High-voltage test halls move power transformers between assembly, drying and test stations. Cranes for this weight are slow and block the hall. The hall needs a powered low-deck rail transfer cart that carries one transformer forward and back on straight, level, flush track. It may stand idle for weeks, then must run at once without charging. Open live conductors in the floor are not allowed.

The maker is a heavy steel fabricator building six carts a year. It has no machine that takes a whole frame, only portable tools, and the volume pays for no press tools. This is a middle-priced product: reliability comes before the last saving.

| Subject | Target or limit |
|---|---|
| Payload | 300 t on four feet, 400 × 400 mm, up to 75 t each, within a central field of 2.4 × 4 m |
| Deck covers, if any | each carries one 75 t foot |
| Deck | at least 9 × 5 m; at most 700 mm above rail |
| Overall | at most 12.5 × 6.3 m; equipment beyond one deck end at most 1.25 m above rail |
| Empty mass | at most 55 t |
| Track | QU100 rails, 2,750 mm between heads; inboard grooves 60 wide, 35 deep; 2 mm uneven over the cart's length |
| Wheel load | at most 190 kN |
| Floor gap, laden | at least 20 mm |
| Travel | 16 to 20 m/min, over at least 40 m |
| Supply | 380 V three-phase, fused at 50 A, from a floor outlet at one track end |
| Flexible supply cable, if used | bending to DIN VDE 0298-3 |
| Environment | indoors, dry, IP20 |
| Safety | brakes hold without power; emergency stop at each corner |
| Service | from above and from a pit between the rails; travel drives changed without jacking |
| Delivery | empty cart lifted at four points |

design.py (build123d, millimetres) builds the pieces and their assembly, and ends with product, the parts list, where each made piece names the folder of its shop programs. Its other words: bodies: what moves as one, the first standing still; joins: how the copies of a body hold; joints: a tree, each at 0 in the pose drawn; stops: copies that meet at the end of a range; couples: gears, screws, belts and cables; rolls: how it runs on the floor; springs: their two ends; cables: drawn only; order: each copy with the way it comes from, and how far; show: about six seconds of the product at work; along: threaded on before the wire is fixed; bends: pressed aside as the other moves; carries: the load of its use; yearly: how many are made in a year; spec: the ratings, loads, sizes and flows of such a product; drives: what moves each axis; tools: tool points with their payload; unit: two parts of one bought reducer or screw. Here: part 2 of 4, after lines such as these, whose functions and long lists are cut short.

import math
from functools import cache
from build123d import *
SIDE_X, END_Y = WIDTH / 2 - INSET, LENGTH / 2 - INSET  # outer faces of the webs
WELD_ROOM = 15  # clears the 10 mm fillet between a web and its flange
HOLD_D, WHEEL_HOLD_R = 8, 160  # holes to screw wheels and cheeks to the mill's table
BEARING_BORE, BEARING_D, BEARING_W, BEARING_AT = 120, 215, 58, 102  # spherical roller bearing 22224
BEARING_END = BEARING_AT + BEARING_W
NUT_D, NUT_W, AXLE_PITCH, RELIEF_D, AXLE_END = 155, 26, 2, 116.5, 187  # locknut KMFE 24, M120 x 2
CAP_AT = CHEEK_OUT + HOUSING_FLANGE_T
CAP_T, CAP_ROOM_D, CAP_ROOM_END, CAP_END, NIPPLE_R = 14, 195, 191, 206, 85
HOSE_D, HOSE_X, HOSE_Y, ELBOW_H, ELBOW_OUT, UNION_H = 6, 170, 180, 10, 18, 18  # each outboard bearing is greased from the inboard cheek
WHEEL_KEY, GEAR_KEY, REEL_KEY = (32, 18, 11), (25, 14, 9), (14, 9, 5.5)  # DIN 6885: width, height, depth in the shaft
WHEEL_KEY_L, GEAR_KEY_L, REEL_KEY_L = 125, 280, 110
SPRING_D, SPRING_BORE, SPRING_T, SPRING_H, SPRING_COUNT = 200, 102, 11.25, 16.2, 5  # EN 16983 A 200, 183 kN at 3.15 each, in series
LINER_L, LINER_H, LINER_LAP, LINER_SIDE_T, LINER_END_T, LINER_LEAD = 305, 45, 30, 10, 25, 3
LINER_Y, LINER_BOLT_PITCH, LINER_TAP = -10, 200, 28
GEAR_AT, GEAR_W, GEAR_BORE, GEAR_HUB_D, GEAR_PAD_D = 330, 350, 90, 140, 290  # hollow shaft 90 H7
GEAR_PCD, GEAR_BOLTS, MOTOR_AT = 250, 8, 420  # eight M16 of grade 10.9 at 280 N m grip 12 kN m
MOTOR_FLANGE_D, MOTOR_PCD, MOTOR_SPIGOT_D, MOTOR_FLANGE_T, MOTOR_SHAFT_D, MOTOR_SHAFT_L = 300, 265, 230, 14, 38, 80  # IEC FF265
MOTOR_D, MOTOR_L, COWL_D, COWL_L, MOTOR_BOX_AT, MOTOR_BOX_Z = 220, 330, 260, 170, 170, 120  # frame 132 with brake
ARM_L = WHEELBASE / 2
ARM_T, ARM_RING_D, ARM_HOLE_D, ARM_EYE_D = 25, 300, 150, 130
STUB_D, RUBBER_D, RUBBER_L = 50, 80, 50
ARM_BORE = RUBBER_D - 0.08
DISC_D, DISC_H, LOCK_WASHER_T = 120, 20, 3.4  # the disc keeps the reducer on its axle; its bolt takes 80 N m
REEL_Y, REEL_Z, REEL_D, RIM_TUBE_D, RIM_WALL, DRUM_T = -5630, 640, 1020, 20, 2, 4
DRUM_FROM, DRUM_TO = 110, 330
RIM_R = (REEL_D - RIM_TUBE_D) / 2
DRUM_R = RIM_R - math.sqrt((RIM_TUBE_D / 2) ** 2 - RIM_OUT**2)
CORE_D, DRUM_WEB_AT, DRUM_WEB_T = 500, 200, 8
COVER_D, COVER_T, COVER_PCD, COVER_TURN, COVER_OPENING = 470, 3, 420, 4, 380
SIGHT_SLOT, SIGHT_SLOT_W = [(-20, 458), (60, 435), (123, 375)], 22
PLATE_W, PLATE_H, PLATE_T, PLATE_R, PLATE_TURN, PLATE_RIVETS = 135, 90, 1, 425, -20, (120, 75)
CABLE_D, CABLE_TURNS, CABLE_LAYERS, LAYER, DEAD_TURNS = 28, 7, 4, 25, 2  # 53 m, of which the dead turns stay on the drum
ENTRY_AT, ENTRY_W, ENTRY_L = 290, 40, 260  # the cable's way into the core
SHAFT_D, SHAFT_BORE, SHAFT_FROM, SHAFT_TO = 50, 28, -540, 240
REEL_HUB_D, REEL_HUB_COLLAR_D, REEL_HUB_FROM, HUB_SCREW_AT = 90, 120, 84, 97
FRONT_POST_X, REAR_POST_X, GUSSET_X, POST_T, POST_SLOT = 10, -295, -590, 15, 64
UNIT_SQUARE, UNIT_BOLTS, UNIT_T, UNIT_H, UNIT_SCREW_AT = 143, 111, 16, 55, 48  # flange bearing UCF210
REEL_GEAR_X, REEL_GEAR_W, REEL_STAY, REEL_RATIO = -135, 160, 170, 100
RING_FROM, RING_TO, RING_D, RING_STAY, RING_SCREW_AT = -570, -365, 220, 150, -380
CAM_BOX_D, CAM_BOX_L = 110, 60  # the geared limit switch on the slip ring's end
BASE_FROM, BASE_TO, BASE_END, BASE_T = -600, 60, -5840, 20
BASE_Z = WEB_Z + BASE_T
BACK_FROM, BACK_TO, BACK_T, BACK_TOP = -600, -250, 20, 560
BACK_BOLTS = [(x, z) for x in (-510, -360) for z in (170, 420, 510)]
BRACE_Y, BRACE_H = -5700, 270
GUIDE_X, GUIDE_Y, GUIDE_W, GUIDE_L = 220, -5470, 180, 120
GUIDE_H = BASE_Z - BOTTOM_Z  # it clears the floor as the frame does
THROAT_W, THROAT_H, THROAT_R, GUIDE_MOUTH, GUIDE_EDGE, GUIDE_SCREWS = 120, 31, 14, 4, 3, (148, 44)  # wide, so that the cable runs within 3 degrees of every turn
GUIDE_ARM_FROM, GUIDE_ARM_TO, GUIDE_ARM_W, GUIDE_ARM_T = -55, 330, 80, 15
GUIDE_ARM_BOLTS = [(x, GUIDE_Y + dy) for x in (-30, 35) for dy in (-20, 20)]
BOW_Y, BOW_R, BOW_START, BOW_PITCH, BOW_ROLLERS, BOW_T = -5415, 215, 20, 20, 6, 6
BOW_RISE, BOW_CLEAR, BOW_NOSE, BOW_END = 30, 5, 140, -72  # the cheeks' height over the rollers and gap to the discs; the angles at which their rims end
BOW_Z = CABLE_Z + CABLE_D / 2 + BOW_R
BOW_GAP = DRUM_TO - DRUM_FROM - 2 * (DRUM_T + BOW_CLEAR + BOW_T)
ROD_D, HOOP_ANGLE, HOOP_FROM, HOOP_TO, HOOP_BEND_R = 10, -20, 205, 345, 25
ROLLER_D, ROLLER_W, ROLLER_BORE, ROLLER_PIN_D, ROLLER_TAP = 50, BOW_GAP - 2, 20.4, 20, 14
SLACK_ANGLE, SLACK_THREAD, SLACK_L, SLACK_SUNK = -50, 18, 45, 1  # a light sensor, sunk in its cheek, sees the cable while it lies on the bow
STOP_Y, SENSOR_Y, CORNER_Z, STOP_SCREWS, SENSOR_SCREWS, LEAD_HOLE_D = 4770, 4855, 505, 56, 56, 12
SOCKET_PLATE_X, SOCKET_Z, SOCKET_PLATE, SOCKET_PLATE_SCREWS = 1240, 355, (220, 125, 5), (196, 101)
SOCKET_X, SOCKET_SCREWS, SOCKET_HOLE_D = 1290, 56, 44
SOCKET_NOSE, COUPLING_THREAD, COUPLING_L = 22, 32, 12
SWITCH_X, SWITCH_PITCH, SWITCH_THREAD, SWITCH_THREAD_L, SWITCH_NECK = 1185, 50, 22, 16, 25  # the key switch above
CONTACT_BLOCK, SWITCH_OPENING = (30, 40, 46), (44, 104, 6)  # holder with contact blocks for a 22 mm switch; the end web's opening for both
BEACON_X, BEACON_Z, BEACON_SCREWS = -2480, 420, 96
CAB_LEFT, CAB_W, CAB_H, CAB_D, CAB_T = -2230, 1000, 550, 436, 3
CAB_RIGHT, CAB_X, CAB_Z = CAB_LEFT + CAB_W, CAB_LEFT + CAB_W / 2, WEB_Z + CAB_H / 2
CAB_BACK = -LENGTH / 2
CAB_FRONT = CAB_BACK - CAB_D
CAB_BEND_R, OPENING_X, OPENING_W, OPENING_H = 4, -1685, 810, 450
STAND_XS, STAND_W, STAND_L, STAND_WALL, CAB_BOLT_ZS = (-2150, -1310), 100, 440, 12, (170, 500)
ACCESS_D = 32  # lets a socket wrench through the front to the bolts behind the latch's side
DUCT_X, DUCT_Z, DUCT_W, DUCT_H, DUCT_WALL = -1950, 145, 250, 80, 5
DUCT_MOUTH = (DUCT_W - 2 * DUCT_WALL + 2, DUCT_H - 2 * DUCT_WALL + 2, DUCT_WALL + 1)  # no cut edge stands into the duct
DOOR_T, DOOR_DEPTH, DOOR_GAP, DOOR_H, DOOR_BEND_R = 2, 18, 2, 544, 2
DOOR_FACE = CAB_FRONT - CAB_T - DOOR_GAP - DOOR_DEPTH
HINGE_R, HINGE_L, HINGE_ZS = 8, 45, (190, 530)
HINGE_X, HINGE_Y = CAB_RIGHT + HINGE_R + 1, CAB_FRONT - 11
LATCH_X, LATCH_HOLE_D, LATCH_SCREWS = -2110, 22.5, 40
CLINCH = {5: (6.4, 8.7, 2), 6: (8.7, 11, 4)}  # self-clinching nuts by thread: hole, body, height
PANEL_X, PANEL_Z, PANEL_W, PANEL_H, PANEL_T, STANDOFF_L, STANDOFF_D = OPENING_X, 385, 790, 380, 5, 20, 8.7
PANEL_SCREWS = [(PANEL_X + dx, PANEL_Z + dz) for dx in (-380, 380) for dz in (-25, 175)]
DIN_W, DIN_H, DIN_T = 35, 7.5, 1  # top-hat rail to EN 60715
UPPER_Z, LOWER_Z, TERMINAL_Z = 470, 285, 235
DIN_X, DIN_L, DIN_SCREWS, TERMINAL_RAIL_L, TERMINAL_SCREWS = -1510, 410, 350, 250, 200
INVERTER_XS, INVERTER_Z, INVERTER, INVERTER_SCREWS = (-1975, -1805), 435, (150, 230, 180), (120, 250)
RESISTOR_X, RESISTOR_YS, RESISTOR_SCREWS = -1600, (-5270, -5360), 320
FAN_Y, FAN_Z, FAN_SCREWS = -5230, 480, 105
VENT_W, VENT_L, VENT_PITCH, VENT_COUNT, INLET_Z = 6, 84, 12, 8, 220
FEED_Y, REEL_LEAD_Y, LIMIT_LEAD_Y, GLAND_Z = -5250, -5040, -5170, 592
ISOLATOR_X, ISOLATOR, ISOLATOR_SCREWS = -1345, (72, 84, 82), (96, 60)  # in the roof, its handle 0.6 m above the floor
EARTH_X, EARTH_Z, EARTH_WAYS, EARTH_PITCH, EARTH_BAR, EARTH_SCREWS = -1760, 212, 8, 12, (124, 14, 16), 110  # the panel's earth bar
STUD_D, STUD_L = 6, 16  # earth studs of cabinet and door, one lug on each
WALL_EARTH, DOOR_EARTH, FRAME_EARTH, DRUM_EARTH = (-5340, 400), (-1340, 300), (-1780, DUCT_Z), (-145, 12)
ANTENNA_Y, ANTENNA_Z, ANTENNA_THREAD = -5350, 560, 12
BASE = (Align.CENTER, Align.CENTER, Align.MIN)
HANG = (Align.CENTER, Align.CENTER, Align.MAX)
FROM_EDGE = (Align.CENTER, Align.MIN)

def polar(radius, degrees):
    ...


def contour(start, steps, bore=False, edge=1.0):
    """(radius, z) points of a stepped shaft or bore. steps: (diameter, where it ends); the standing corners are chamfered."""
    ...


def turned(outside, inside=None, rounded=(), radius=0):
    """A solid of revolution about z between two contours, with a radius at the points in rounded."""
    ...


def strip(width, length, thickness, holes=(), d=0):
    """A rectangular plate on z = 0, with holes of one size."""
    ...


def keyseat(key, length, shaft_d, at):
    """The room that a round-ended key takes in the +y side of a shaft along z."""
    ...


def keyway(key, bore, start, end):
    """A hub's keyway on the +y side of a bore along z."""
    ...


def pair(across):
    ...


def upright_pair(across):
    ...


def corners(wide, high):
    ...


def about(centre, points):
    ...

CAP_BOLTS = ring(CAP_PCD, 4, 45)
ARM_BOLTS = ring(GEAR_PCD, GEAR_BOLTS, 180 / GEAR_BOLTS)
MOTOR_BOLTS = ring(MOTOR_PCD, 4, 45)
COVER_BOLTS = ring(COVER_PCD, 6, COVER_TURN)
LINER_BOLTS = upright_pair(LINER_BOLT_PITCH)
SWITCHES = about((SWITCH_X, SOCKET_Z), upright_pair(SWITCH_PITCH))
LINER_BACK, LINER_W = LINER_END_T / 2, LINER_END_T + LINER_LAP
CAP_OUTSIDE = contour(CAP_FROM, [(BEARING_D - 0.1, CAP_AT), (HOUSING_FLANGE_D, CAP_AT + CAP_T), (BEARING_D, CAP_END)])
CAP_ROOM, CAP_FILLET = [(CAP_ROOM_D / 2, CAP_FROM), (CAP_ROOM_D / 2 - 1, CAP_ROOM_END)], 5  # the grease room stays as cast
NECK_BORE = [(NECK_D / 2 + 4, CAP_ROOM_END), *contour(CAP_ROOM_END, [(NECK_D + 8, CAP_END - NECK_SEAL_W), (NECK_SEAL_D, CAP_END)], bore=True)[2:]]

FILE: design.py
def cap(middle):
    with BuildPart() as part:
        add(turned(CAP_OUTSIDE, CAP_ROOM + middle, CAP_ROOM[1:], CAP_FILLET))
        with Locations(Plane.XY.offset(CAP_AT + CAP_T)), Locations(*CAP_BOLTS):
            Hole(13.5 / 2, depth=CAP_T)
        with Locations((0, -NIPPLE_R, CAP_END)):
            Hole(10 / 2, depth=CAP_END - CAP_ROOM_END)  # M10 x 1 for a DIN 71412 grease nipple
    return part.part


@cache
def make_bearing_cap():
    return cap([(0, CAP_ROOM_END), (0, CAP_END)])


@cache
def make_seal_cap():
    return cap(NECK_BORE)


@cache
def make_torque_arm():
    """Origin on the axle; the eye lies on the bogie's pivot."""
    lean = math.degrees(math.acos((ARM_RING_D - ARM_EYE_D) / 2 / ARM_L))
    near, far = polar(ARM_RING_D / 2, lean), about((ARM_L, 0), [polar(ARM_EYE_D / 2, lean)])[0]
    with BuildPart() as part:
        with BuildSketch():
            with BuildLine():
                ThreePointArc(near, (-ARM_RING_D / 2, 0), (near[0], -near[1]))
                Line((near[0], -near[1]), (far[0], -far[1]))
                ThreePointArc((far[0], -far[1]), (ARM_L + ARM_EYE_D / 2, 0), far)
                Line(far, near)
            make_face()
            Circle(ARM_HOLE_D / 2, mode=Mode.SUBTRACT)
            with Locations((ARM_L, 0)):
                Circle(ARM_BORE / 2, mode=Mode.SUBTRACT)
            with Locations(*ARM_BOLTS):
                Circle(17.5 / 2, mode=Mode.SUBTRACT)
            with Locations(*ARM_HOLDS):
                Circle(HOLD_D / 2, mode=Mode.SUBTRACT)
        extrude(amount=ARM_T)
    return part.part


ARM_HOLDS = [(-100, 0), (ARM_L - 100, 50), (ARM_L - 100, -50)]


@cache
def make_retaining_disc():
    with BuildPart() as part:
        Cylinder(DISC_D / 2, DISC_H, align=BASE)
        Hole(21 / 2)
    return part.part


# ================================================================ cable reel
PLATE_PLACE = Rot(0, 0, PLATE_TURN) * Pos(0, -PLATE_R)
DRUM_TERMINAL_X, DRUM_TERMINAL_Y, DRUM_TERMINAL_SCREWS = -35, 92, 110  # near the shaft, to leave room for the cable's bend


@cache
def make_outer_disc():
    with BuildPart() as part:
        with BuildSketch():
            Circle(DRUM_R)
            Circle(COVER_OPENING / 2, mode=Mode.SUBTRACT)
            with Locations(*COVER_BOLTS):
                Circle(CLINCH[6][0] / 2, mode=Mode.SUBTRACT)
            SlotArc(Edge.make_three_point_arc(*SIGHT_SLOT), SIGHT_SLOT_W, mode=Mode.SUBTRACT)
            with Locations(PLATE_PLACE), Locations(*corners(*PLATE_RIVETS)):
                Circle(4.1 / 2, mode=Mode.SUBTRACT)
        extrude(amount=DRUM_T)
    return part.part


@cache
def make_inner_disc():
    with BuildPart() as part:
        Cylinder(DRUM_R, DRUM_T, align=BASE)
        Hole(REEL_HUB_D / 2 + 0.25)
    return part.part


@cache
def make_drum_web():
    with BuildPart() as part:
        Cylinder(CORE_D / 2 - DRUM_T - 0.1, DRUM_WEB_T, align=BASE)
        Hole(REEL_HUB_D / 2 + 0.25)
        with Locations((DRUM_TERMINAL_X, DRUM_TERMINAL_Y)), Locations(*pair(DRUM_TERMINAL_SCREWS)):
            Hole(5 / 2)
        with Locations(DRUM_EARTH):
            Hole(6 / 2)
    return part.part


@cache
def make_drum_rim():
    with BuildPart() as part:
        Torus(RIM_R, RIM_TUBE_D / 2)
        Torus(RIM_R, RIM_TUBE_D / 2 - RIM_WALL, mode=Mode.SUBTRACT)
    return part.part


CORE_L = DRUM_TO - DRUM_FROM - 2 * DRUM_T
ENTRY_Z = ENTRY_AT - DRUM_FROM - DRUM_T


@cache
def make_drum_core():
    """Rolled from strip, with the cable's way in on top."""
    with BuildPart() as part:
        Cylinder(CORE_D / 2, CORE_L, align=BASE)
        Hole(CORE_D / 2 - DRUM_T)
        half = math.degrees(ENTRY_L / CORE_D)
        with BuildSketch(Plane.XY.offset(ENTRY_Z - ENTRY_W / 2)):
            Polygon((0, 0), polar(CORE_D, 90 - half), polar(CORE_D, 90 + half), align=None)
        extrude(amount=ENTRY_W, mode=Mode.SUBTRACT)
    return part.part


REEL_HUB_OUTSIDE = contour(REEL_HUB_FROM, [(REEL_HUB_D, DRUM_FROM + DRUM_T), (REEL_HUB_COLLAR_D, DRUM_WEB_AT), (REEL_HUB_D, SHAFT_TO)])
REEL_HUB_INSIDE = contour(REEL_HUB_FROM, [(SHAFT_D + 0.04, SHAFT_TO)], bore=True)
HUB_SCREW_ANGLES = (180, 300)
HUB_KEY_AT = (REEL_HUB_FROM + SHAFT_TO) / 2


@cache
def make_reel_hub():
    with BuildPart() as part:
        add(turned(REEL_HUB_OUTSIDE, REEL_HUB_INSIDE))
        add(keyway(REEL_KEY, SHAFT_D, REEL_HUB_FROM, SHAFT_TO), mode=Mode.SUBTRACT)
        for angle in HUB_SCREW_ANGLES:
            with Locations(Pos(0, 0, HUB_SCREW_AT) * Rot(0, 0, angle) * Rot(0, 90, 0)):
                Cylinder(10 / 2, REEL_HUB_D, align=BASE, mode=Mode.SUBTRACT)
    return part.part


@cache
def make_drum_cover():
    with BuildPart() as part:
        Cylinder(COVER_D / 2, COVER_T, align=BASE)
        with Locations(*COVER_BOLTS):
            Hole(6.6 / 2)
    return part.part


@cache
def make_data_plate():
    with BuildPart() as part:
        with BuildSketch():
            RectangleRounded(PLATE_W, PLATE_H, 4)
            with Locations(*corners(*PLATE_RIVETS)):
                Circle(4.1 / 2, mode=Mode.SUBTRACT)
        extrude(amount=PLATE_T)
    return part.part


@cache
def make_reel_shaft():
    """Bright hollow bar; the leads from the drum's terminal box run through it to the slip ring."""
    with BuildPart() as part:
        add(turned(contour(SHAFT_FROM, [(SHAFT_D, SHAFT_TO)]), contour(SHAFT_FROM, [(SHAFT_BORE, SHAFT_TO)], bore=True)))
        add([keyseat(REEL_KEY, REEL_KEY_L, SHAFT_D, at) for at in (HUB_KEY_AT, REEL_GEAR_X)], mode=Mode.SUBTRACT)
    return part.part


@cache
def make_bracket_base():
    """In the cart's x and y. Its inner end lies on the end beam's bottom flange, short of the web's fillet weld."""
    with BuildPart() as part:
        with BuildSketch():
            with Locations((BASE_FROM, BASE_END)):
                Rectangle(BASE_TO - BASE_FROM, -END_Y - WELD_ROOM - BASE_END, align=(Align.MIN, Align.MIN))
            with Locations(*GUIDE_ARM_BOLTS):
                Circle(12 / 2, mode=Mode.SUBTRACT)
        extrude(amount=BASE_T)
    return part.part


@cache
def make_bracket_back():
    """In the cart's x and z."""
    with BuildPart() as part:
        with BuildSketch():
            with Locations((BACK_FROM, BASE_Z)):
                Rectangle(BACK_TO - BACK_FROM, BACK_TOP - BASE_Z, align=(Align.MIN, Align.MIN))
            with Locations(*BACK_BOLTS):
                Circle(22 / 2, mode=Mode.SUBTRACT)
        extrude(amount=BACK_T)
    return part.part


POST_FOOT, POST_TOP, BACK_AT, BACK_HEAD = BASE_Z - REEL_Z, 85, -END_Y - BACK_T - REEL_Y, BACK_TOP - REEL_Z


def post(outline):
    """A bearing post about the reel's axis, slotted from above for the shaft."""
    with BuildSketch() as sketch:
        Polygon(*outline, align=None)
        with Locations((0, POST_TOP / 2)):
            SlotCenterToCenter(POST_TOP, POST_SLOT, rotation=90, mode=Mode.SUBTRACT)
        with Locations(*corners(UNIT_BOLTS, UNIT_BOLTS)):
            Circle(14 / 2, mode=Mode.SUBTRACT)
    return sketch.sketch


@cache
def make_front_post():
    with BuildPart() as part:
        extrude(post([(-95, POST_FOOT), (95, POST_FOOT), (95, POST_TOP), (-95, POST_TOP)]), amount=POST_T)
    return part.part


@cache
def make_rear_post():
    with BuildPart() as part:
        extrude(post([(-95, POST_FOOT), (BACK_AT, POST_FOOT), (BACK_AT, BACK_HEAD), (400, BACK_HEAD), (95, POST_TOP), (-95, POST_TOP)]), amount=POST_T)
        with Locations((0, -REEL_STAY)):
            Hole(17.5 / 2)
        with Locations((RING_STAY, 0)):
            Hole(8 / 2)
    return part.part


@cache
def make_bracket_gusset():
    with BuildPart() as part:
        with BuildSketch():
            Polygon((-80, POST_FOOT), (BACK_AT, POST_FOOT), (BACK_AT, BACK_HEAD), (BACK_AT - 60, BACK_HEAD), (-80, POST_FOOT + 50), align=None)
        extrude(amount=POST_T)
    return part.part


@cache
def make_bracket_brace():
    return strip(FRONT_POST_X - REAR_POST_X - POST_T, BRACE_H, POST_T)


GUIDE_SEAT, GUIDE_SINK_D, WASHER_T = 22, 18, 1.6


@cache
def make_cable_guide():
    """Hangs from z = 0; the cable runs through its throat along y."""
    with BuildPart() as part:
        Box(GUIDE_W, GUIDE_L, GUIDE_H, align=HANG)
        chamfer(part.edges().filter_by(Axis.X).group_by(Axis.Z)[0], GUIDE_EDGE)
        with BuildSketch(Plane.XZ):
            RectangleRounded(THROAT_W, 2 * THROAT_H, THROAT_R)
        extrude(amount=GUIDE_L, both=True, mode=Mode.SUBTRACT)
        for way in (1, -1):
            with BuildSketch(Plane.XZ.offset(way * (GUIDE_L / 2 - GUIDE_MOUTH))):
                RectangleRounded(THROAT_W, 2 * THROAT_H, THROAT_R)
            extrude(amount=way * GUIDE_MOUTH, taper=-45, mode=Mode.SUBTRACT)
        with Locations(Pos(0, 0, -GUIDE_H) * Rot(180, 0, 0)), Locations(*corners(*GUIDE_SCREWS)):
            CounterBoreHole(9 / 2, GUIDE_SINK_D / 2, GUIDE_H - GUIDE_SEAT)
    return part.part


@cache
def make_guide_arm():
    """In the cart's x and y. Bolted on the bracket once the drum is on; the bow stands on it and the guide hangs under it."""
    with BuildPart() as part:
        with BuildSketch():
            with Locations((GUIDE_ARM_FROM, GUIDE_Y)):
                RectangleRounded(GUIDE_ARM_TO - GUIDE_ARM_FROM, GUIDE_ARM_W, 6, align=(Align.MIN, Align.CENTER))
            with Locations(*GUIDE_ARM_BOLTS):
                Circle(13.5 / 2, mode=Mode.SUBTRACT)
            with Locations((GUIDE_X, GUIDE_Y)), Locations(*corners(*GUIDE_SCREWS)):
                Circle(8 / 2, mode=Mode.SUBTRACT)
        extrude(amount=GUIDE_ARM_T)
    return part.part


ROLLER_PLACES = [polar(BOW_R - ROLLER_D / 2, BOW_START - k * BOW_PITCH) for k in range(BOW_ROLLERS)]
SLACK_PLACE = polar(BOW_R + CABLE_D / 2 - 3, SLACK_ANGLE)
CHEEK_R, NOSE_R = BOW_R + BOW_RISE, ROLLER_D / 2 + BOW_RISE
SUNK_HEADS = {6: (13.44, 4), 12: (26.88, 8)}  # ISO 10642: head, key


def bow_edge(out):
    """The cheeks' outer edge, or a line so far outside it: round the bow, then round its first roller."""
    with BuildLine() as line:
        CenterArc((0, 0), CHEEK_R + out, BOW_END, BOW_START - BOW_END)
        CenterArc(ROLLER_PLACES[0], NOSE_R + out, BOW_START, BOW_NOSE - BOW_START)
    return line.line


def bow_cheek(outer_face):
    """In the cart's y and z, about the bow's centre. Its foot is notched over the guide arm, and its screws are sunk, to pass the drum's disc."""
    foot, toe, heel = BASE_Z + GUIDE_ARM_T - BOW_Z, GUIDE_Y - GUIDE_ARM_W / 2 + 8 - BOW_Y, GUIDE_Y + GUIDE_ARM_W / 2 - BOW_Y
    nose = about(ROLLER_PLACES[0], [polar(NOSE_R, BOW_NOSE)])[0]
    with BuildPart() as part:
        with BuildSketch():
            with BuildLine():
                add(bow_edge(0))
                Polyline(nose, (toe, foot + 30), (toe, foot), (heel, foot), (heel, foot - GUIDE_ARM_T), polar(CHEEK_R, BOW_END))
            make_face()
        extrude(amount=BOW_T)
        with Locations(*[Pos(*place) * outer_face for place in ROLLER_PLACES]):
            CounterSinkHole(6.6 / 2, SUNK_HEADS[6][0] / 2, counter_sink_angle=90)
    return part.part


@cache
def make_bow_cheek():
    return bow_cheek(Pos(0, 0, BOW_T))


@cache
def make_sensor_cheek():
    with BuildPart() as part:
        add(bow_cheek(Rot(0, 180, 0)))
        with Locations(SLACK_PLACE):
            Hole(SLACK_THREAD / 2)  # M18 x 1
    return part.part


@cache
def make_cheek_rim():
    """Round bar welded along a cheek's edge, so that the cable meets no cut edge."""
    path = Wire(bow_edge(ROD_D / 2).edges())
    with BuildPart() as part:
        with BuildSketch(Plane(path @ 0, z_dir=path % 0)):
            Circle(ROD_D / 2)
        sweep(path=path)
    return part.part


HOOP_HALF = BOW_GAP / 2 + BOW_T + ROD_D / 2


@cache
def make_cable_hoop():
    """Its legs lie on the cheeks' outer faces, along x from the bow's centre."""
    with BuildPart() as part:
        with BuildLine() as path:
            FilletPolyline((HOOP_FROM, -HOOP_HALF), (HOOP_TO, -HOOP_HALF), (HOOP_TO, HOOP_HALF), (HOOP_FROM, HOOP_HALF), radius=HOOP_BEND_R)
        with BuildSketch(Plane.YZ.offset(HOOP_FROM)):
            with Locations((-HOOP_HALF, 0)):
                Circle(ROD_D / 2)
        sweep(path=path.line)
    return part.part


ROLLER_OUTSIDE = contour(-ROLLER_W / 2, [(ROLLER_D, ROLLER_W / 2)])
ROLLER_INSIDE = contour(-ROLLER_W / 2, [(ROLLER_BORE, ROLLER_W / 2)], bore=True)


@cache
def make_roller_pin():
    """Bright bar, screwed between the bow's cheeks."""
    with BuildPart() as part:
        Cylinder(ROLLER_PIN_D / 2, BOW_GAP)
        with Locations((0, 0, -BOW_GAP / 2), (0, 0, BOW_GAP / 2)):
            Hole(6 / 2, depth=ROLLER_TAP)
    return part.part


@cache
def make_cable_roller():
    return turned(ROLLER_OUTSIDE, ROLLER_INSIDE)


# ================================================================ cabinet
SHELL_W = CAB_W - 2 * CAB_T


def cabinet_section(inset):
    """Seen from the side: x from the back (0) to the front (-CAB_D), y about mid height."""
    with BuildSketch() as sketch:
        with Locations((-CAB_D, 0)):
            Rectangle(CAB_D - inset, CAB_H - 2 * inset, align=(Align.MIN, Align.CENTER))
        fillet(sketch.vertices().group_by(Axis.X)[-1], CAB_BEND_R + CAB_T - inset)
    return sketch.sketch


def shell_back_openings():
    """Seen from the front, about the cabinet's middle."""
    with BuildSketch() as sketch:
        with Locations((-CAB_X, -CAB_Z)):
            with Locations((DUCT_X, DUCT_Z)):
                RectangleRounded(*DUCT_MOUTH)
            with Locations(*[(x, z) for x in STAND_XS for z in CAB_BOLT_ZS]):
                Circle(13.5 / 2)
            with Locations(*PANEL_SCREWS):
                Circle(STANDOFF_D / 2)
    return sketch.sketch


RESISTOR_HOLES = [p for y in RESISTOR_YS for p in about((RESISTOR_X - CAB_X, y - CAB_BACK), pair(RESISTOR_SCREWS))]
ISOLATOR_AT, ISOLATOR_CUTOUT = (ISOLATOR_X - CAB_X, FEED_Y - CAB_BACK), (ISOLATOR[0] + 2, ISOLATOR[1] + 2, 3)
ISOLATOR_HOLES = about(ISOLATOR_AT, corners(*ISOLATOR_SCREWS))


@cache
def make_cabinet_shell():
    """Roof, back and floor, folded from one sheet; origin in the middle of the back."""
    with BuildPart() as part:
        extrude(Plane.YZ * (cabinet_section(0) - cabinet_section(CAB_T)), amount=SHELL_W / 2, both=True)
        extrude(Plane.XZ * shell_back_openings(), amount=CAB_T, mode=Mode.SUBTRACT)
        with Locations(Plane.XY.offset(CAB_T - CAB_H / 2)), Locations(*RESISTOR_HOLES):
            Hole(CLINCH[5][0] / 2, depth=CAB_T)
        with BuildSketch(Plane.XY.offset(CAB_H / 2)):
            with Locations(ISOLATOR_AT):
                RectangleRounded(*ISOLATOR_CUTOUT)
            with Locations(*ISOLATOR_HOLES):
                Circle(CLINCH[5][0] / 2)
        extrude(amount=-CAB_T, mode=Mode.SUBTRACT)
    return part.part


def vents(z):
    with BuildSketch() as sketch:
        with Locations((FAN_Y - CAB_BACK, z - CAB_Z)), GridLocations(0, VENT_PITCH, 1, VENT_COUNT):
            SlotOverall(VENT_L, VENT_W)
    return sketch.sketch


@cache
def make_cabinet_fan_side():
    with BuildPart() as part:
        extrude(cabinet_section(0) - vents(FAN_Z), amount=CAB_T)
        with Locations((FAN_Y - CAB_BACK, FAN_Z - CAB_Z)), Locations(*corners(FAN_SCREWS, FAN_SCREWS)):
            Hole(4.5 / 2)
    return part.part


GLANDS = ((FEED_Y, 32, 24), (REEL_LEAD_Y, 20, 10), (LIMIT_LEAD_Y, 20, 10))  # place, metric gland thread, cable


@cache
def make_cabinet_gland_side():
    with BuildPart() as part:
        extrude(cabinet_section(0) - vents(INLET_Z), amount=CAB_T)
        for y, thread, _ in GLANDS:
            with Locations((y - CAB_BACK, GLAND_Z - CAB_Z)):
                Hole(thread / 2 + 0.25)
        with Locations((ANTENNA_Y - CAB_BACK, ANTENNA_Z - CAB_Z)):
            Hole(ANTENNA_THREAD / 2 + 0.25)
        with Locations(*about((-CAB_BACK, -CAB_Z), [WALL_EARTH])):
            Hole(STUD_D / 2)
    return part.part


@cache
def make_cabinet_front():
    with BuildPart() as part:
        with BuildSketch():
            Rectangle(CAB_W, CAB_H)
            with Locations((OPENING_X - CAB_X, 0)):
                RectangleRounded(OPENING_W, OPENING_H, 10, mode=Mode.SUBTRACT)
            with Locations((LATCH_X - CAB_X, 0)):
                RectangleRounded(11, 24, 1.5, mode=Mode.SUBTRACT)  # keeper for the latch's cross head
            with Locations(*[(STAND_XS[0] - CAB_X, z - CAB_Z) for z in CAB_BOLT_ZS]):
                Circle(ACCESS_D / 2, mode=Mode.SUBTRACT)
        extrude(amount=CAB_T)
    return part.part


DOOR_RELIEF = 8  # the folded edges stop short of the corners
DOOR_STUD = (DOOR_EARTH[0] - CAB_X, CAB_Z - DOOR_EARTH[1])


@cache
def make_cabinet_door():
    """A shallow pan: its face on z = 0, its edges folded up."""
    outer = DOOR_BEND_R + DOOR_T
    with BuildPart() as part:
        for plane, span, length in ((Plane.XZ, CAB_W, DOOR_H), (Plane.YZ, DOOR_H, CAB_W)):
            with BuildSketch(plane) as section:
                Rectangle(span, DOOR_DEPTH, align=FROM_EDGE)
                fillet(section.vertices().group_by(Axis.Y)[0], outer)
                with Locations((0, DOOR_T)):
                    RectangleRounded(span - 2 * DOOR_T, 2 * DOOR_DEPTH, DOOR_BEND_R, align=FROM_EDGE, mode=Mode.SUBTRACT)
            extrude(amount=length / 2 - DOOR_RELIEF, both=True)
        with Locations((LATCH_X - CAB_X, 0)):
            Hole(LATCH_HOLE_D / 2)
            with Locations(*upright_pair(LATCH_SCREWS)):
                Hole(CLINCH[5][0] / 2)
        with Locations(DOOR_STUD):
            Hole(STUD_D / 2)
    return part.part


DIN_SCREW_PLACES = [p for z in (UPPER_Z, LOWER_Z) for p in about((DIN_X, z), pair(DIN_SCREWS))] + about((DUCT_X, TERMINAL_Z), pair(TERMINAL_SCREWS))
INVERTER_SCREW_PLACES = [p for x in INVERTER_XS for p in about((x, INVERTER_Z), corners(*INVERTER_SCREWS))]
EARTH_SCREW_PLACES = about((EARTH_X, EARTH_Z), pair(EARTH_SCREWS))


@cache
def make_mounting_panel():
    with BuildPart() as part:
        with BuildSketch():
            RectangleRounded(PANEL_W, PANEL_H, 5)
            with Locations((-PANEL_X, -PANEL_Z)):
                for places, d in ((PANEL_SCREWS, 6.6), (DIN_SCREW_PLACES + INVERTER_SCREW_PLACES + EARTH_SCREW_PLACES, 5)):
                    with Locations(*places):
                        Circle(d / 2, mode=Mode.SUBTRACT)
        extrude(amount=PANEL_T)
    return part.part


@cache
def make_socket_plate():
    with BuildPart() as part:
        with BuildSketch():
            RectangleRounded(*SOCKET_PLATE[:2], 4)
            with Locations(*corners(*SOCKET_PLATE_SCREWS)):
                Circle(6.6 / 2, mode=Mode.SUBTRACT)
            with Locations(*about((-SOCKET_PLATE_X, -SOCKET_Z), SWITCHES)):
                Circle(SWITCH_THREAD / 2 + 0.25, mode=Mode.SUBTRACT)
            with Locations((SOCKET_X - SOCKET_PLATE_X, 0)):
                Circle(SOCKET_HOLE_D / 2, mode=Mode.SUBTRACT)
                with Locations(*upright_pair(SOCKET_SCREWS)):
                    Circle(5 / 2, mode=Mode.SUBTRACT)
        extrude(amount=SOCKET_PLATE[2])
    return part.part


# ================================================================ bought parts
HEX_HEADS = {6: (10, 4), 8: (13, 5.3), 12: (18, 7.5), 14: (21, 8.8), 16: (24, 10), 20: (30, 12.5)}  # ISO 4017: across flats, height

CAP_HEADS = {4: 7, 5: 8.5, 8: 13}  # ISO 4762


@cache
def hex_bolt(d, length):
    flats, height = HEX_HEADS[d]
    with BuildPart() as part:
        Cylinder(d / 2, length, align=HANG)
        with BuildSketch():
            RegularPolygon(flats / 2, 6, major_radius=False)
        extrude(amount=height)
    return part.part


@cache
def socket_screw(d, length):
    with BuildPart() as part:
        Cylinder(d / 2, length, align=HANG)
        Cylinder(CAP_HEADS[d] / 2, d, align=BASE)
        with BuildSketch(Plane.XY.offset(d)):
            RegularPolygon(0.38 * d, 6, major_radius=False)
        extrude(amount=-d / 2, mode=Mode.SUBTRACT)
    return part.part


@cache
def button_screw(d, length):
    head, height = {5: (9.5, 2.75), 6: (10.5, 3.3)}[d]  # ISO 7380
    return turned([(d / 2, -length), (d / 2, 0), (head / 2, 0), (head / 2, 0.15 * height), (0.42 * head, 0.5 * height), (0.2 * head, height)])


@cache
def sunk_screw(d, length):
    head, key = SUNK_HEADS[d]
    with BuildPart() as part:
        add(turned([(d / 2, -length), (d / 2, (d - head) / 2), (head / 2, 0)]))
        with BuildSketch():
            RegularPolygon(key / 2, 6, major_radius=False)
        extrude(amount=-0.375 * d, mode=Mode.SUBTRACT)
    return part.part


@cache
def set_screw(d, length):
    return turned([(d / 2 - 0.6, -length), (d / 2, 0.6 - length), (d / 2, 0)])


@cache
def make_rivet():
    grip = DRUM_T + PLATE_T
    return turned([(1.2, -grip - 2.3), (2.8, -grip - 1.4), (3.5, -grip), (2, -grip), (2, 0), (3.5, 0), (2.8, 1.4), (1.2, 2.3)])


def sleeve(bore, outside, start, end):
    return turned([(outside / 2, start), (outside / 2, end)], [(bore / 2, start), (bore / 2, end)])


@cache
def clinch_nut(d):
    hole, body, height = CLINCH[d]
    return turned([(hole / 2, -0.9), (hole / 2, 0), (body / 2, 0), (body / 2, height)], [(d / 2, -0.9), (d / 2, height)])


@cache
def nylon_nut(d):
    flats, height, collar = {4: (7, 3.2, 5), 6: (10, 5.2, 7)}[d]  # ISO 10511
    with BuildPart() as part:
        with BuildSketch():
            RegularPolygon(flats / 2, 6, major_radius=False)
        extrude(amount=height)
        Cylinder(0.45 * flats, collar, align=BASE)
        Hole(d / 2)
    return part.part


@cache
def make_earth_stud():
    return turned([(STUD_D / 2, 0), (STUD_D / 2, STUD_L - 0.6), (STUD_D / 2 - 0.6, STUD_L)])


EARTH_FOOT = 3


@cache
def make_earth_bar():
    """Each way is a cross hole with a clamping screw of its own."""
    length, wide, deep = EARTH_BAR
    with BuildPart() as part:
        add(strip(length, wide, EARTH_FOOT, pair(EARTH_SCREWS), 5.5))
        Box(EARTH_WAYS * EARTH_PITCH, wide, deep, align=BASE)
        with Locations((0, 0, deep)), GridLocations(EARTH_PITCH, 0, EARTH_WAYS, 1):
            Cylinder(4.5, 4, align=BASE)
        with BuildSketch(Plane.XZ):
            with Locations((0, deep / 2)), GridLocations(EARTH_PITCH, 0, EARTH_WAYS, 1):
                Circle(7 / 2)
        extrude(amount=wide, both=True, mode=Mode.SUBTRACT)
    return part.part


@cache
def make_lock_washer():
    return sleeve(21.4, 30.7, 0, LOCK_WASHER_T)


@cache
def make_antenna():
    """Its threaded stem points to -z."""
    return turned([(ANTENNA_THREAD / 2, -15), (ANTENNA_THREAD / 2, 0), (24, 0), (24, 8), (19, 15)])


@cache
def make_washer():
    return sleeve(8.4, 16, 0, WASHER_T)


@cache
def parallel_key(key, length):
    """Lies along z with its foot on y = 0."""
    with BuildPart() as part:
        with BuildSketch(Plane.XZ):
            SlotOverall(length, key[0], rotation=90)
        extrude(amount=-key[1])
    return part.part


RACE_R = 97  # where the rollers meet the outer ring


@cache
def make_bearing_inner():
    """Inner ring with its two rows of rollers."""
    a, b, middle = BEARING_AT, BEARING_END, BEARING_AT + BEARING_W / 2
    return turned([(71, a), (71, a + 4), (RACE_R - 5.1, a + 4), (RACE_R - 0.1, middle), (RACE_R - 5.1, b - 4), (71, b - 4), (71, b)], contour(a, [(BEARING_BORE, b)], bore=True, edge=2))


@cache
def make_bearing_outer():
    a, b, middle = BEARING_AT, BEARING_END, BEARING_AT + BEARING_W / 2
    return turned(contour(a, [(BEARING_D, b)], edge=2), [(RACE_R - 5, a), (RACE_R - 5, a + 4), (RACE_R, middle), (RACE_R - 5, b - 4), (RACE_R - 5, b)])


@cache
def make_locknut():
    with BuildPart() as part:
        add(turned([(69, BEARING_END), (NUT_D / 2, BEARING_END + 5), (NUT_D / 2, BEARING_END + NUT_W)], [(BEARING_BORE / 2, BEARING_END), (BEARING_BORE / 2, BEARING_END + NUT_W)]))
        with Locations((0, 0, BEARING_END)), PolarLocations(NUT_D / 2, 4):
            Box(10, 12, NUT_W, align=BASE, mode=Mode.SUBTRACT)
    return part.part


@cache
def lip_seal(shaft, outside, start, width):
    r, end = shaft / 2, start + width
    return turned([(outside / 2, start), (outside / 2, end)], [(r + 2, start), (r, start + width / 2), (r + 3, start + width / 2 + 2), (outside / 2 - 4, start + width / 2 + 2), (outside / 2 - 4, end)])


@cache
def make_grease_nipple():
    with BuildPart() as part:
        add(turned([(5, -5.5), (5, 0), (2.5, 0), (2.5, 6), (3.25, 8), (2, 10.5)]))
        with BuildSketch():
            RegularPolygon(5.5, 6, major_radius=False)
        extrude(amount=3.5)
    return part.part


@cache
def make_grease_elbow():
    """Its hose leaves toward +x."""
    with BuildPart() as part:
        Cylinder(10 / 2, 5.5, align=HANG)
        Box(12, 12, ELBOW_H + 6, align=BASE)
        with Locations(Pos(0, 0, ELBOW_H) * Rot(0, 90, 0)):
            Cylinder(5.5, ELBOW_OUT, align=BASE)
    return part.part


@cache
def make_grease_union():
    with BuildPart() as part:
        add(turned([(5, -5.5), (5, 0), (5.5, 0), (5.5, UNION_H)]))
        with BuildSketch():
            RegularPolygon(7, 6, major_radius=False)
        extrude(amount=6)
    return part.part


@cache
def spring_stack(length):
    """Discs in series, as they stand under the empty cart, the lowest on its inner edge."""
    step, edges = length / SPRING_COUNT, [(SPRING_BORE / 2, 2), (SPRING_D / 2, -2)]  # radius, contact flat
    with BuildPart() as part:
        with BuildSketch(Plane.XZ):
            for k in range(SPRING_COUNT):
                (foot, foot_flat), (head, head_flat), z = edges[k % 2], edges[1 - k % 2], k * step
                section = [(foot, z), (foot + foot_flat, z), (head, z + step - SPRING_T), (head, z + step), (head + head_flat, z + step), (foot, z + SPRING_T)]
                Polygon(*(section[::-1] if k % 2 else section), align=None)
        revolve(axis=Axis.Z)
    return part.part


@cache
def make_bolster_liner():
    """The leg slides on its two inner faces, which have a lead-in at each end."""
    start, front = LINER_BACK - LINER_W, LINER_BACK - LINER_END_T
    with BuildPart() as part:
        with BuildSketch(Plane.XZ) as section:
            Polygon((start, 0), (LINER_BACK, 0), (LINER_BACK, LINER_H), (front, LINER_H), (front, LINER_SIDE_T), (start, LINER_SIDE_T), align=None)
            chamfer(section.vertices().sort_by_distance((LINER_BACK, 0, 0))[0], 1.5)
        extrude(amount=LINER_L / 2, both=True)
        chamfer([edge for y, _ in pair(LINER_L) for edge in part.edges().filter_by_position(Axis.Y, y, y).sort_by_distance((front, y, LINER_SIDE_T))[:2]], LINER_LEAD)
        with Locations(*LINER_BOLTS):
            Cylinder(12 / 2, LINER_TAP, align=BASE, mode=Mode.SUBTRACT)
    return part.part


@cache
def make_rubber_bush():
    return sleeve(STUB_D, RUBBER_D, 0, RUBBER_L)


# A travel drive lies with its output along x and its motor along +y.
ALONG_X, ALONG_Y = Plane.YZ.location, Plane(origin=(0, 0, 0), x_dir=(-1, 0, 0), z_dir=(0, 1, 0)).location
GEAR_TAP = 28


@cache
def make_reducer_case():
    side = GEAR_W / 2 - 15
    with BuildPart() as part:
        with BuildSketch(Plane.YZ) as outline:
            Polygon((-185, -180), (330, -180), (330, 170), (210, 260), (-185, 260), align=None)
            fillet(outline.vertices(), 45)
        extrude(amount=side, both=True)
        with Locations((0, 10, 260)):
            Box(220, 260, 12, align=BASE)
        with Locations(ALONG_X):
            Cylinder(GEAR_PAD_D / 2, GEAR_W)
            Cylinder(160, GEAR_W - 90, mode=Mode.SUBTRACT)
            Cylinder(GEAR_HUB_D / 2 + 0.1, GEAR_W, mode=Mode.SUBTRACT)
            for at in (-1, 1):
                with Locations((0, 0, at * GEAR_W / 2)), Locations(*ARM_BOLTS):
                    Cylinder(16 / 2, 2 * GEAR_TAP, mode=Mode.SUBTRACT)
        with Locations(ALONG_Y):
            add(turned([(95, 330), (105, MOTOR_AT - 20), (MOTOR_FLANGE_D / 2, MOTOR_AT - 20), (MOTOR_FLANGE_D / 2, MOTOR_AT)]))
            add(turned([(60, 130), (60, 230), (35.1, 230), (35.1, 300), (60, 300), (60, MOTOR_AT - 5), (MOTOR_SPIGOT_D / 2, MOTOR_AT - 5), (MOTOR_SPIGOT_D / 2, MOTOR_AT)]), mode=Mode.SUBTRACT)
            with Locations((0, 0, MOTOR_AT)), Locations(*MOTOR_BOLTS):
                Cylinder(12 / 2, 20, align=HANG, mode=Mode.SUBTRACT)
    return part.part


@cache
def make_reducer_output():
    """The hollow shaft with its wheel, along z."""
    half, hub, room = GEAR_W / 2, GEAR_HUB_D / 2, GEAR_W / 2 - 45.2
    with BuildPart() as part:
        add(turned([(hub, -half), (hub, -room), (hub + 15, -room), (hub + 15, 40), (110, 40), (152, 52), (152, 100), (hub + 15, 100), (hub + 15, room), (hub, room), (hub, half)], contour(-half, [(GEAR_BORE, half)], bore=True)))
        add(keyway(GEAR_KEY, GEAR_BORE, -half, half), mode=Mode.SUBTRACT)
    return part.part


MOTOR_KEY = (10, 8, 5)


@cache
def make_reducer_input():
    """Pinion shaft with the sleeve for the motor's shaft, along z."""
    socket = MOTOR_AT - MOTOR_SHAFT_L - 2
    with BuildPart() as part:
        add(turned([(39, 110), (51, 152), (35, 152), (35, 220), (45, 220), (45, 229.8), (35, 229.8), (35, 300.2), (45, 300.2), (45, MOTOR_AT - 8)]))
        with Locations((0, 0, socket)):
            Cylinder(MOTOR_SHAFT_D / 2, MOTOR_SHAFT_L, align=BASE, mode=Mode.SUBTRACT)
        add(keyway(MOTOR_KEY, MOTOR_SHAFT_D, socket, MOTOR_AT), mode=Mode.SUBTRACT)
    return part.part


@cache
def make_motor_frame():
    """Along z from its flange face, the terminal box on +y."""
    with BuildPart() as part:
        add(turned([(MOTOR_SPIGOT_D / 2 - 0.02, -4), (MOTOR_SPIGOT_D / 2 - 0.02, 0), (MOTOR_FLANGE_D / 2, 0), (MOTOR_FLANGE_D / 2, MOTOR_FLANGE_T), (MOTOR_D / 2 - 10, MOTOR_FLANGE_T), (MOTOR_D / 2, 60), (MOTOR_D / 2, MOTOR_L)]))
        with BuildSketch(Plane.XY.offset(70)):
            for side in (0, 180, 270):
                with PolarLocations(MOTOR_D / 2 + 6, 5, side - 28, 70):
                    Rectangle(26, 5)
        extrude(amount=MOTOR_L - 80)
        with Locations((0, MOTOR_D / 2 - 25, MOTOR_BOX_AT)):
            Box(130, 120, 140, align=(Align.CENTER, Align.MIN, Align.CENTER))
        add(turned([(22.55, -4), (22.55, 40), (90, 40), (90, 80), (66, 80), (66, 250), (90, 250), (90, MOTOR_L - 35), (20.05, MOTOR_L - 35), (20.05, MOTOR_L)]), mode=Mode.SUBTRACT)
        with Locations(Plane.XY.offset(MOTOR_FLANGE_T)), Locations(*MOTOR_BOLTS):
            Hole(14.5 / 2, depth=MOTOR_FLANGE_T)
    return part.part


@cache
def make_motor_rotor():
    """Shaft with its key, cage rotor, brake disc and fan."""
    tip, disc, fan = MOTOR_SHAFT_D / 2 + 0.01, MOTOR_L + 0.3, MOTOR_L + 110
    with BuildPart() as part:
        add(turned([(tip - 1, -MOTOR_SHAFT_L), (tip, 1 - MOTOR_SHAFT_L), (tip, -4), (22.5, -4), (22.5, 40.2), (28, 40.2), (28, 80), (65.5, 80), (65.5, 250), (28, 250), (28, MOTOR_L - 35.2), (20, MOTOR_L - 35.2),
                    (20, disc), (80, disc), (80, disc + 12), (20, disc + 12), (20, fan), (110, fan), (110, fan + 4), (30, fan + 4), (30, fan + 35)]))
        with Locations((0, 0, fan + 4)), PolarLocations(70, 7):
            Box(78, 3, 30, align=BASE)
        add(keyseat(MOTOR_KEY, 63, MOTOR_SHAFT_D, -MOTOR_SHAFT_L / 2 - 4))
    return part.part


@cache
def make_motor_brake():
    """Coil body and pressure plate round the friction disc."""
    return turned([(98, MOTOR_L), (98, MOTOR_L + 95)], [(84, MOTOR_L), (84, MOTOR_L + 12.6), (30, MOTOR_L + 12.6), (30, MOTOR_L + 95)])


@cache
def make_motor_cowl():
    r, end = COWL_D / 2, MOTOR_L + COWL_L
    with BuildPart() as part:
        add(turned([(r, MOTOR_L - 10), (r, end - 20), (r - 20, end)], [(MOTOR_D / 2, MOTOR_L - 10), (MOTOR_D / 2, MOTOR_L - 7), (r - 2, MOTOR_L - 7), (r - 2, end - 21), (r - 21, end - 2), (0, end - 2), (0, end)]))
        with BuildSketch(Plane.XY.offset(end)):
            with GridLocations(0, 18, 1, 8):
                Rectangle(150, 8)
        extrude(amount=-2, mode=Mode.SUBTRACT)
    return part.part


@cache
def make_flange_bearing():
    with BuildPart() as part:
        with BuildSketch():
            RectangleRounded(UNIT_SQUARE, UNIT_SQUARE, 16)
            with Locations(*corners(UNIT_BOLTS, UNIT_BOLTS)):
                Circle(16 / 2, mode=Mode.SUBTRACT)
        extrude(amount=UNIT_T)
        Cylinder(58, 40, align=BASE)
        add(turned([(36, 0), (36, 8), (41, 22), (36, 36), (36, 40)]), mode=Mode.SUBTRACT)
    return part.part


@cache
def make_bearing_insert():
    with BuildPart() as part:
        add(turned([(32, 3), (32, 8), (35.9, 8), (40.9, 22), (35.9, 36), (32, 36), (32, UNIT_H)], contour(3, [(SHAFT_D + 0.02, UNIT_H)], bore=True)))
        with Locations(Pos(0, 0, UNIT_SCREW_AT) * Rot(-90, 0, 0)):
            Cylinder(8 / 2, 40, align=BASE, mode=Mode.SUBTRACT)
    return part.part


# The reel's drive lies with its output along z and its motor along +x.
STAY_FOOT = REAR_POST_X + POST_T - REEL_GEAR_X
TURNED_TO_X = Rot(0, 90, 0)


@cache
def make_reel_gear_case():
    with BuildPart() as part:
        with BuildSketch():
            with Locations((10, 0)):
                RectangleRounded(240, 230, 40)
        extrude(amount=REEL_GEAR_W / 2 - 2, both=True)
        with BuildSketch(Plane.XY.offset(2 - REEL_GEAR_W / 2)):
            with Locations((0, 50 - REEL_STAY)):
                SlotCenterToCenter(100, 70, rotation=90)
        extrude(amount=25)
        with Locations((0, -REEL_STAY, STAY_FOOT)):
            Cylinder(25, 2 - REEL_GEAR_W / 2 - STAY_FOOT, align=BASE)  # rubber-bushed torque stay
            Cylinder(16 / 2, 32, align=BASE, mode=Mode.SUBTRACT)
        Cylinder(37.6, REEL_GEAR_W, mode=Mode.SUBTRACT)
        Cylinder(92, 80.4, mode=Mode.SUBTRACT)
    return part.part


@cache
def make_reel_gear_output():
    half = REEL_GEAR_W / 2
    with BuildPart() as part:
        add(turned([(37.5, -half), (37.5, -40), (90, -40), (90, 40), (37.5, 40), (37.5, half)], contour(-half, [(SHAFT_D + 0.02, half)], bore=True)))
        add(keyway(REEL_KEY, SHAFT_D, -half, half), mode=Mode.SUBTRACT)
    return part.part


@cache
def make_reel_coupling():
    """The hysteresis coupling's finned housing."""
    fins = [p for k in range(5) for p in ((70, 160 + 20 * k), (92, 160 + 20 * k), (92, 168 + 20 * k), (70, 168 + 20 * k))]
    with BuildPart() as part:
        with Locations(TURNED_TO_X):
            add(turned([(70, 130), *fins, (70, 268), (100, 268), (100, 280)]))
    return part.part


REEL_BOX_AT, REEL_BOX_OUT = 440, 105


@cache
def make_reel_motor():
    with BuildPart() as part:
        with Locations(TURNED_TO_X):
            add(turned([(100, 280), (100, 292), (70, 292), (76, 310), (76, 490), (82, 490), (82, 560), (68, 575)]))
        with Locations((REEL_BOX_AT, 0, -60)):
            Box(100, 120, 70, align=HANG)
    return part.part


RING_L = RING_TO - RING_FROM


@cache
def make_slip_ring_stator():
    """Brush housing with the geared limit switch on its end; its leg is bolted to the rear post against turning."""
    leg = REAR_POST_X - RING_FROM
    with BuildPart() as part:
        add(turned([(CAM_BOX_D / 2 - 5, -CAM_BOX_L), (CAM_BOX_D / 2, 5 - CAM_BOX_L), (CAM_BOX_D / 2, 0), (RING_D / 2 - 8, 0), (RING_D / 2, 8), (RING_D / 2, RING_L - 30)]))
        with BuildSketch(Plane.XY.offset(RING_L - 40)):
            with Locations((RING_STAY - 30, 0)):
                Rectangle(30, 40)
        extrude(amount=leg - RING_L + 40)
        with Locations((RING_STAY - 5, 0, leg)):
            Box(50, 40, 6, align=HANG)
        with Locations((RING_STAY, 0, leg)):
            Hole(9 / 2, depth=6)
        add(turned([(80, 6), (80, RING_L - 50), (40.1, RING_L - 50), (40.1, RING_L - 30)]), mode=Mode.SUBTRACT)
        with Locations(*[(70, 0, 42 + 28 * k) for k in range(4)]):
            Box(24, 25, 12)  # brushes
    return part.part


@cache
def make_slip_ring_rotor():
    rings = [p for k in range(4) for p in ((48, 34 + 28 * k), (57.9, 34 + 28 * k), (57.9, 50 + 28 * k), (48, 50 + 28 * k))]
    with BuildPart() as part:
        add(turned([(48, 16), *rings, (48, RING_L - 50.2), (40, RING_L - 50.2), (40, RING_L - 29.8), (45, RING_L - 29.8), (45, RING_L)]))
        with Locations((0, 0, SHAFT_FROM - RING_FROM)):
            Cylinder(SHAFT_D / 2 + 0.02, RING_L, align=BASE, mode=Mode.SUBTRACT)
        with Locations(Pos(0, 0, RING_SCREW_AT - RING_FROM) * Rot(-90, 0, 0)):
            Cylinder(10 / 2, 50, align=BASE, mode=Mode.SUBTRACT)
    return part.part


WINDING_R = CORE_D / 2 + CABLE_LAYERS * LAYER


@cache
def make_cable_winding():
    start = (DRUM_FROM + DRUM_TO - CABLE_TURNS * CABLE_D) / 2
    with BuildPart() as part:
        with BuildSketch(Plane.XZ):
            with Locations((CORE_D / 2, start)):
                Rectangle(WINDING_R - CORE_D / 2 - 4, CABLE_TURNS * CABLE_D, align=(Align.MIN, Align.MIN))
            with Locations(*[(WINDING_R - 10, start + (k + 0.5) * CABLE_D) for k in range(CABLE_TURNS)]):
                Circle(CABLE_D / 2)
        revolve(axis=Axis.Z)
    return part.part


def footed_box(wide, high, deep, holes, foot):
    """An electrical unit on z = 0, with a foot plate for M5 screws."""
    reach_x, reach_y = (max(abs(p[k]) for p in holes) * 2 + 16 for k in (0, 1))
    with BuildPart() as part:
        add(strip(max(wide, reach_x), max(high, reach_y), foot, holes, 5.5))
        with BuildSketch():
            RectangleRounded(wide, high, 4)
        extrude(amount=deep)
    return part.part


@cache
def make_drum_terminal():
    return footed_box(90, 60, 100, pair(DRUM_TERMINAL_SCREWS), 4)


@cache
def make_inverter():
    with BuildPart() as part:
        add(footed_box(*INVERTER, corners(*INVERTER_SCREWS), 3))
        with Locations((0, 45, INVERTER[2])):
            Box(70, 100, 10, align=BASE)  # keypad
    return part.part


@cache
def make_braking_resistor():
    return footed_box(290, 60, 32, pair(RESISTOR_SCREWS), 3)


@cache
def make_cabinet_fan():
    with BuildPart() as part:
        add(strip(120, 120, 38, corners(FAN_SCREWS, FAN_SCREWS), 4.5))
        with Locations((0, 0, 4)):
            Cylinder(57, 34, align=BASE, mode=Mode.SUBTRACT)
        with BuildSketch():
            Circle(57)
            Circle(24, mode=Mode.SUBTRACT)
            with PolarLocations(40, 4):
                Rectangle(40, 5, mode=Mode.SUBTRACT)
        extrude(amount=4, mode=Mode.SUBTRACT)
        Cylinder(24, 34, align=BASE)
    return part.part


@cache
def din_rail(length, screws):
    with BuildPart() as part:
        Box(length, DIN_W - 8, DIN_H, align=BASE)
        with Locations((0, 0, DIN_H)):
            Box(length, DIN_W, DIN_T, align=HANG)
        with Locations((0, 0, DIN_T)):
            Box(length, DIN_W - 8 - 2 * DIN_T, DIN_H, align=BASE, mode=Mode.SUBTRACT)
        with Locations(*pair(screws)):
            Hole(5.5 / 2)
    return part.part


@cache
def rail_gear(wide, high, deep):
    """A modular unit whose foot clips round the top-hat rail."""
    with BuildPart() as part:
        with Locations((0, 0, 4)):
            Box(wide, high, deep - 20, align=BASE)
            Box(wide, 45, deep - 4, align=BASE)
            Box(wide, DIN_W - 4, DIN_H - 4, align=BASE, mode=Mode.SUBTRACT)
        with Locations((0, 0, DIN_H)):
            Box(wide, DIN_W, DIN_T, align=HANG, mode=Mode.SUBTRACT)
    return part.part


@cache
def make_isolator():
    """Its front plate lies on z = 0."""
    with BuildPart() as part:
        add(strip(ISOLATOR_SCREWS[0] + 18, ISOLATOR[1] + 20, 3, corners(*ISOLATOR_SCREWS), 5.5))
        Cylinder(38, 12, align=BASE)  # padlock collar
        with BuildSketch():
            RectangleRounded(*ISOLATOR[:2], 4)
        extrude(amount=-ISOLATOR[2])
        add(turned([(10.1, -30.1), (10.1, -23.9), (6.05, -23.9), (6.05, 12)]), mode=Mode.SUBTRACT)
    return part.part


@cache
def make_isolator_handle():
    with BuildPart() as part:
        add(turned([(10, -30), (10, -24), (6, -24), (6, 12.1), (32, 12.1), (32, 18)]))
        with BuildSketch(Plane.XY.offset(18)):
            SlotOverall(72, 16)
        extrude(amount=20)
        with Locations(Pos(24, 0, 28) * Rot(90, 0, 0)):
            Hole(8 / 2)  # for the padlock
    return part.part


SWITCH_NECK_D, SWITCH_DEPTH = SWITCH_THREAD - 3, SWITCH_THREAD_L + CONTACT_BLOCK[2]


@cache
def panel_switch(keyed):
    """The head of a 22 mm switch, with its bezel on z = 0."""
    r = SWITCH_THREAD / 2
    with BuildPart() as part:
        add(turned([(SWITCH_NECK_D / 2, -SWITCH_NECK), (SWITCH_NECK_D / 2, -SWITCH_THREAD_L), (r, -SWITCH_THREAD_L), (r, 0), (15, 0), (15, 6), (13, 9)]))
        if keyed:
            with Locations((0, 0, 9)):
                Box(3, 20, 22, align=BASE)
    return part.part


@cache
def make_contact_block():
    """Clips on the neck of a switch's head."""
    with BuildPart() as part:
        Box(*CONTACT_BLOCK, align=HANG)
        Hole(SWITCH_NECK_D / 2, depth=SWITCH_NECK - SWITCH_THREAD_L)
    return part.part


@cache
def make_slack_sensor():
    """Its threaded nose points to -z."""
    return turned([(SLACK_THREAD / 2, SLACK_SUNK - BOW_T), (SLACK_THREAD / 2, SLACK_L - 8), (5, SLACK_L)])


@cache
def gland(thread, cable):
    """Its thread points to -z."""
    with BuildPart() as part:
        add(turned([(thread / 2, -12), (thread / 2, 0), (0.6 * thread, 0), (0.6 * thread, 0.8 * thread), (0.45 * thread, thread)]))
        with BuildSketch():
            RegularPolygon(0.64 * thread, 6, major_radius=False)
        extrude(amount=5)
        Hole(cable / 2)
    return part.part


@cache
def gland_nut(thread):
    with BuildPart() as part:
        with BuildSketch():
            RegularPolygon(0.64 * thread, 6, major_radius=False)
            Circle(thread / 2, mode=Mode.SUBTRACT)
        extrude(amount=5)
    return part.part


def sunk_box(wide, high, deep, screws):
    """A small housing on z = 0 with two sunk M5 screw holes."""
    with BuildPart() as part:
        with BuildSketch():
            RectangleRounded(wide, high, 6)
        extrude(amount=deep)
        with Locations(Plane.XY.offset(deep)), Locations(*upright_pair(screws)):
            CounterBoreHole(5.5 / 2, 10 / 2, deep - 8)
    return part.part


STOP_BOX_H = 40


@cache
def make_stop_box():
    with BuildPart() as part:
        add(sunk_box(72, 72, STOP_BOX_H, STOP_SCREWS))
        with Locations((0, 0, STOP_BOX_H)):
            Hole(22 / 2, depth=25)
    return part.part


@cache
def make_stop_button():
    return turned([(11, STOP_BOX_H - 25), (11, STOP_BOX_H + 14), (22, STOP_BOX_H + 14), (22, STOP_BOX_H + 22), (18, STOP_BOX_H + 29), (9, STOP_BOX_H + 33)])


@cache
def make_end_sensor():
    with BuildPart() as part:
        add(sunk_box(40, 76, 42, SENSOR_SCREWS))
        Cylinder(13, 48, align=BASE)
    return part.part


@cache
def make_beacon():
    with BuildPart() as part:
        with BuildSketch():
            SlotOverall(BEACON_SCREWS + 20, 40)
            with Locations(*pair(BEACON_SCREWS)):
                Circle(5.5 / 2, mode=Mode.SUBTRACT)
        extrude(amount=8)
        add(turned([(40, 0), (40, 22), (37, 22), (35, 65), (28, 79), (14, 86)]))
    return part.part


@cache
def make_pendant_socket():
    with BuildPart() as part:
        add(sunk_box(76, 76, 14, SOCKET_SCREWS))
        with Locations((0, 0, -30)):
            Cylinder(SOCKET_HOLE_D / 2 - 0.5, 30 + SOCKET_NOSE, align=BASE)
        with Locations((0, 0, SOCKET_NOSE)):
            Hole(COUPLING_THREAD / 2, depth=COUPLING_L + 2)
    return part.part


@cache
def make_bridging_plug():
    """Caps the socket, and closes both channels of the pendant's stop while no pendant is plugged in."""
    r = COUPLING_THREAD / 2
    return turned([(r, -COUPLING_L), (r, 0), (r + 4, 0), (r + 4, 12), (r, 16)])


@cache
def make_hinge_post():
    """The cabinet's half of a weld-on hinge, with its leaf and pin."""
    off = HINGE_X - CAB_RIGHT
    with BuildPart() as part:
        with BuildSketch():
            Circle(HINGE_R)
            Polygon((-off, 8), (0, 0), (5, 5), (4 - off, 40), (-off, 40), align=None)
        extrude(amount=-HINGE_L)
        Cylinder(4, HINGE_L - 10, align=BASE)
    return part.part


@cache
def make_hinge_socket():
    off = HINGE_X - CAB_RIGHT
    with BuildPart() as part:
        with BuildSketch(Plane.XY.offset(0.1)):
            Circle(HINGE_R)
            Rectangle(off, 9, align=(Align.MAX, Align.CENTER))
        extrude(amount=HINGE_L)
        Cylinder(4.05, HINGE_L - 8, align=BASE, mode=Mode.SUBTRACT)
    return part.part


CAM_AT = DOOR_FACE - CAB_FRONT  # the cross head bears behind the cabinet's front


@cache
def make_latch_body():
    """z points out of the door."""
    with BuildPart() as part:
        with BuildSketch():
            SlotOverall(LATCH_SCREWS + 16, 30, rotation=90)
            with Locations(*upright_pair(LATCH_SCREWS)):
                Circle(5.5 / 2, mode=Mode.SUBTRACT)
        extrude(amount=3)
        with Locations((0, 0, -10)):
            Cylinder(11, 16, align=BASE)
        Hole(3.55)
    return part.part


@cache
def make_latch_stud():
    """Wing knob, shank and cross head."""
    with BuildPart() as part:
        add(turned([(3.5, CAM_AT - 5), (3.5, -13), (6, -13), (6, -10.1), (3.5, -10.1), (3.5, 6.1), (11, 6.1), (11, 12)]))
        with Locations((0, 0, 12)):
            Box(36, 8, 16, align=BASE)
        for end in (Plane.YZ, Plane.YZ.rotated((0, 0, 180))):
            with BuildSketch(end):
                with Locations((0, CAM_AT)):
                    Polygon((-4.5, -5), (4.5, -5), (4.5, 0), (2.5, 0), (-4.5, -3.8), align=None)  # a ramp draws the door onto its gasket
            extrude(amount=10)
    return part.part


GASKET_W, GASKET_H = 15, 20.8  # squeezed to 18


@cache
def make_door_gasket():
    with BuildPart() as part:
        with BuildSketch():
            RectangleRounded(CAB_W - 40, CAB_H - 50, 20)
            RectangleRounded(CAB_W - 40 - 2 * GASKET_W, CAB_H - 50 - 2 * GASKET_W, 20 - GASKET_W, mode=Mode.SUBTRACT)
        extrude(amount=GASKET_H)
    return part.part
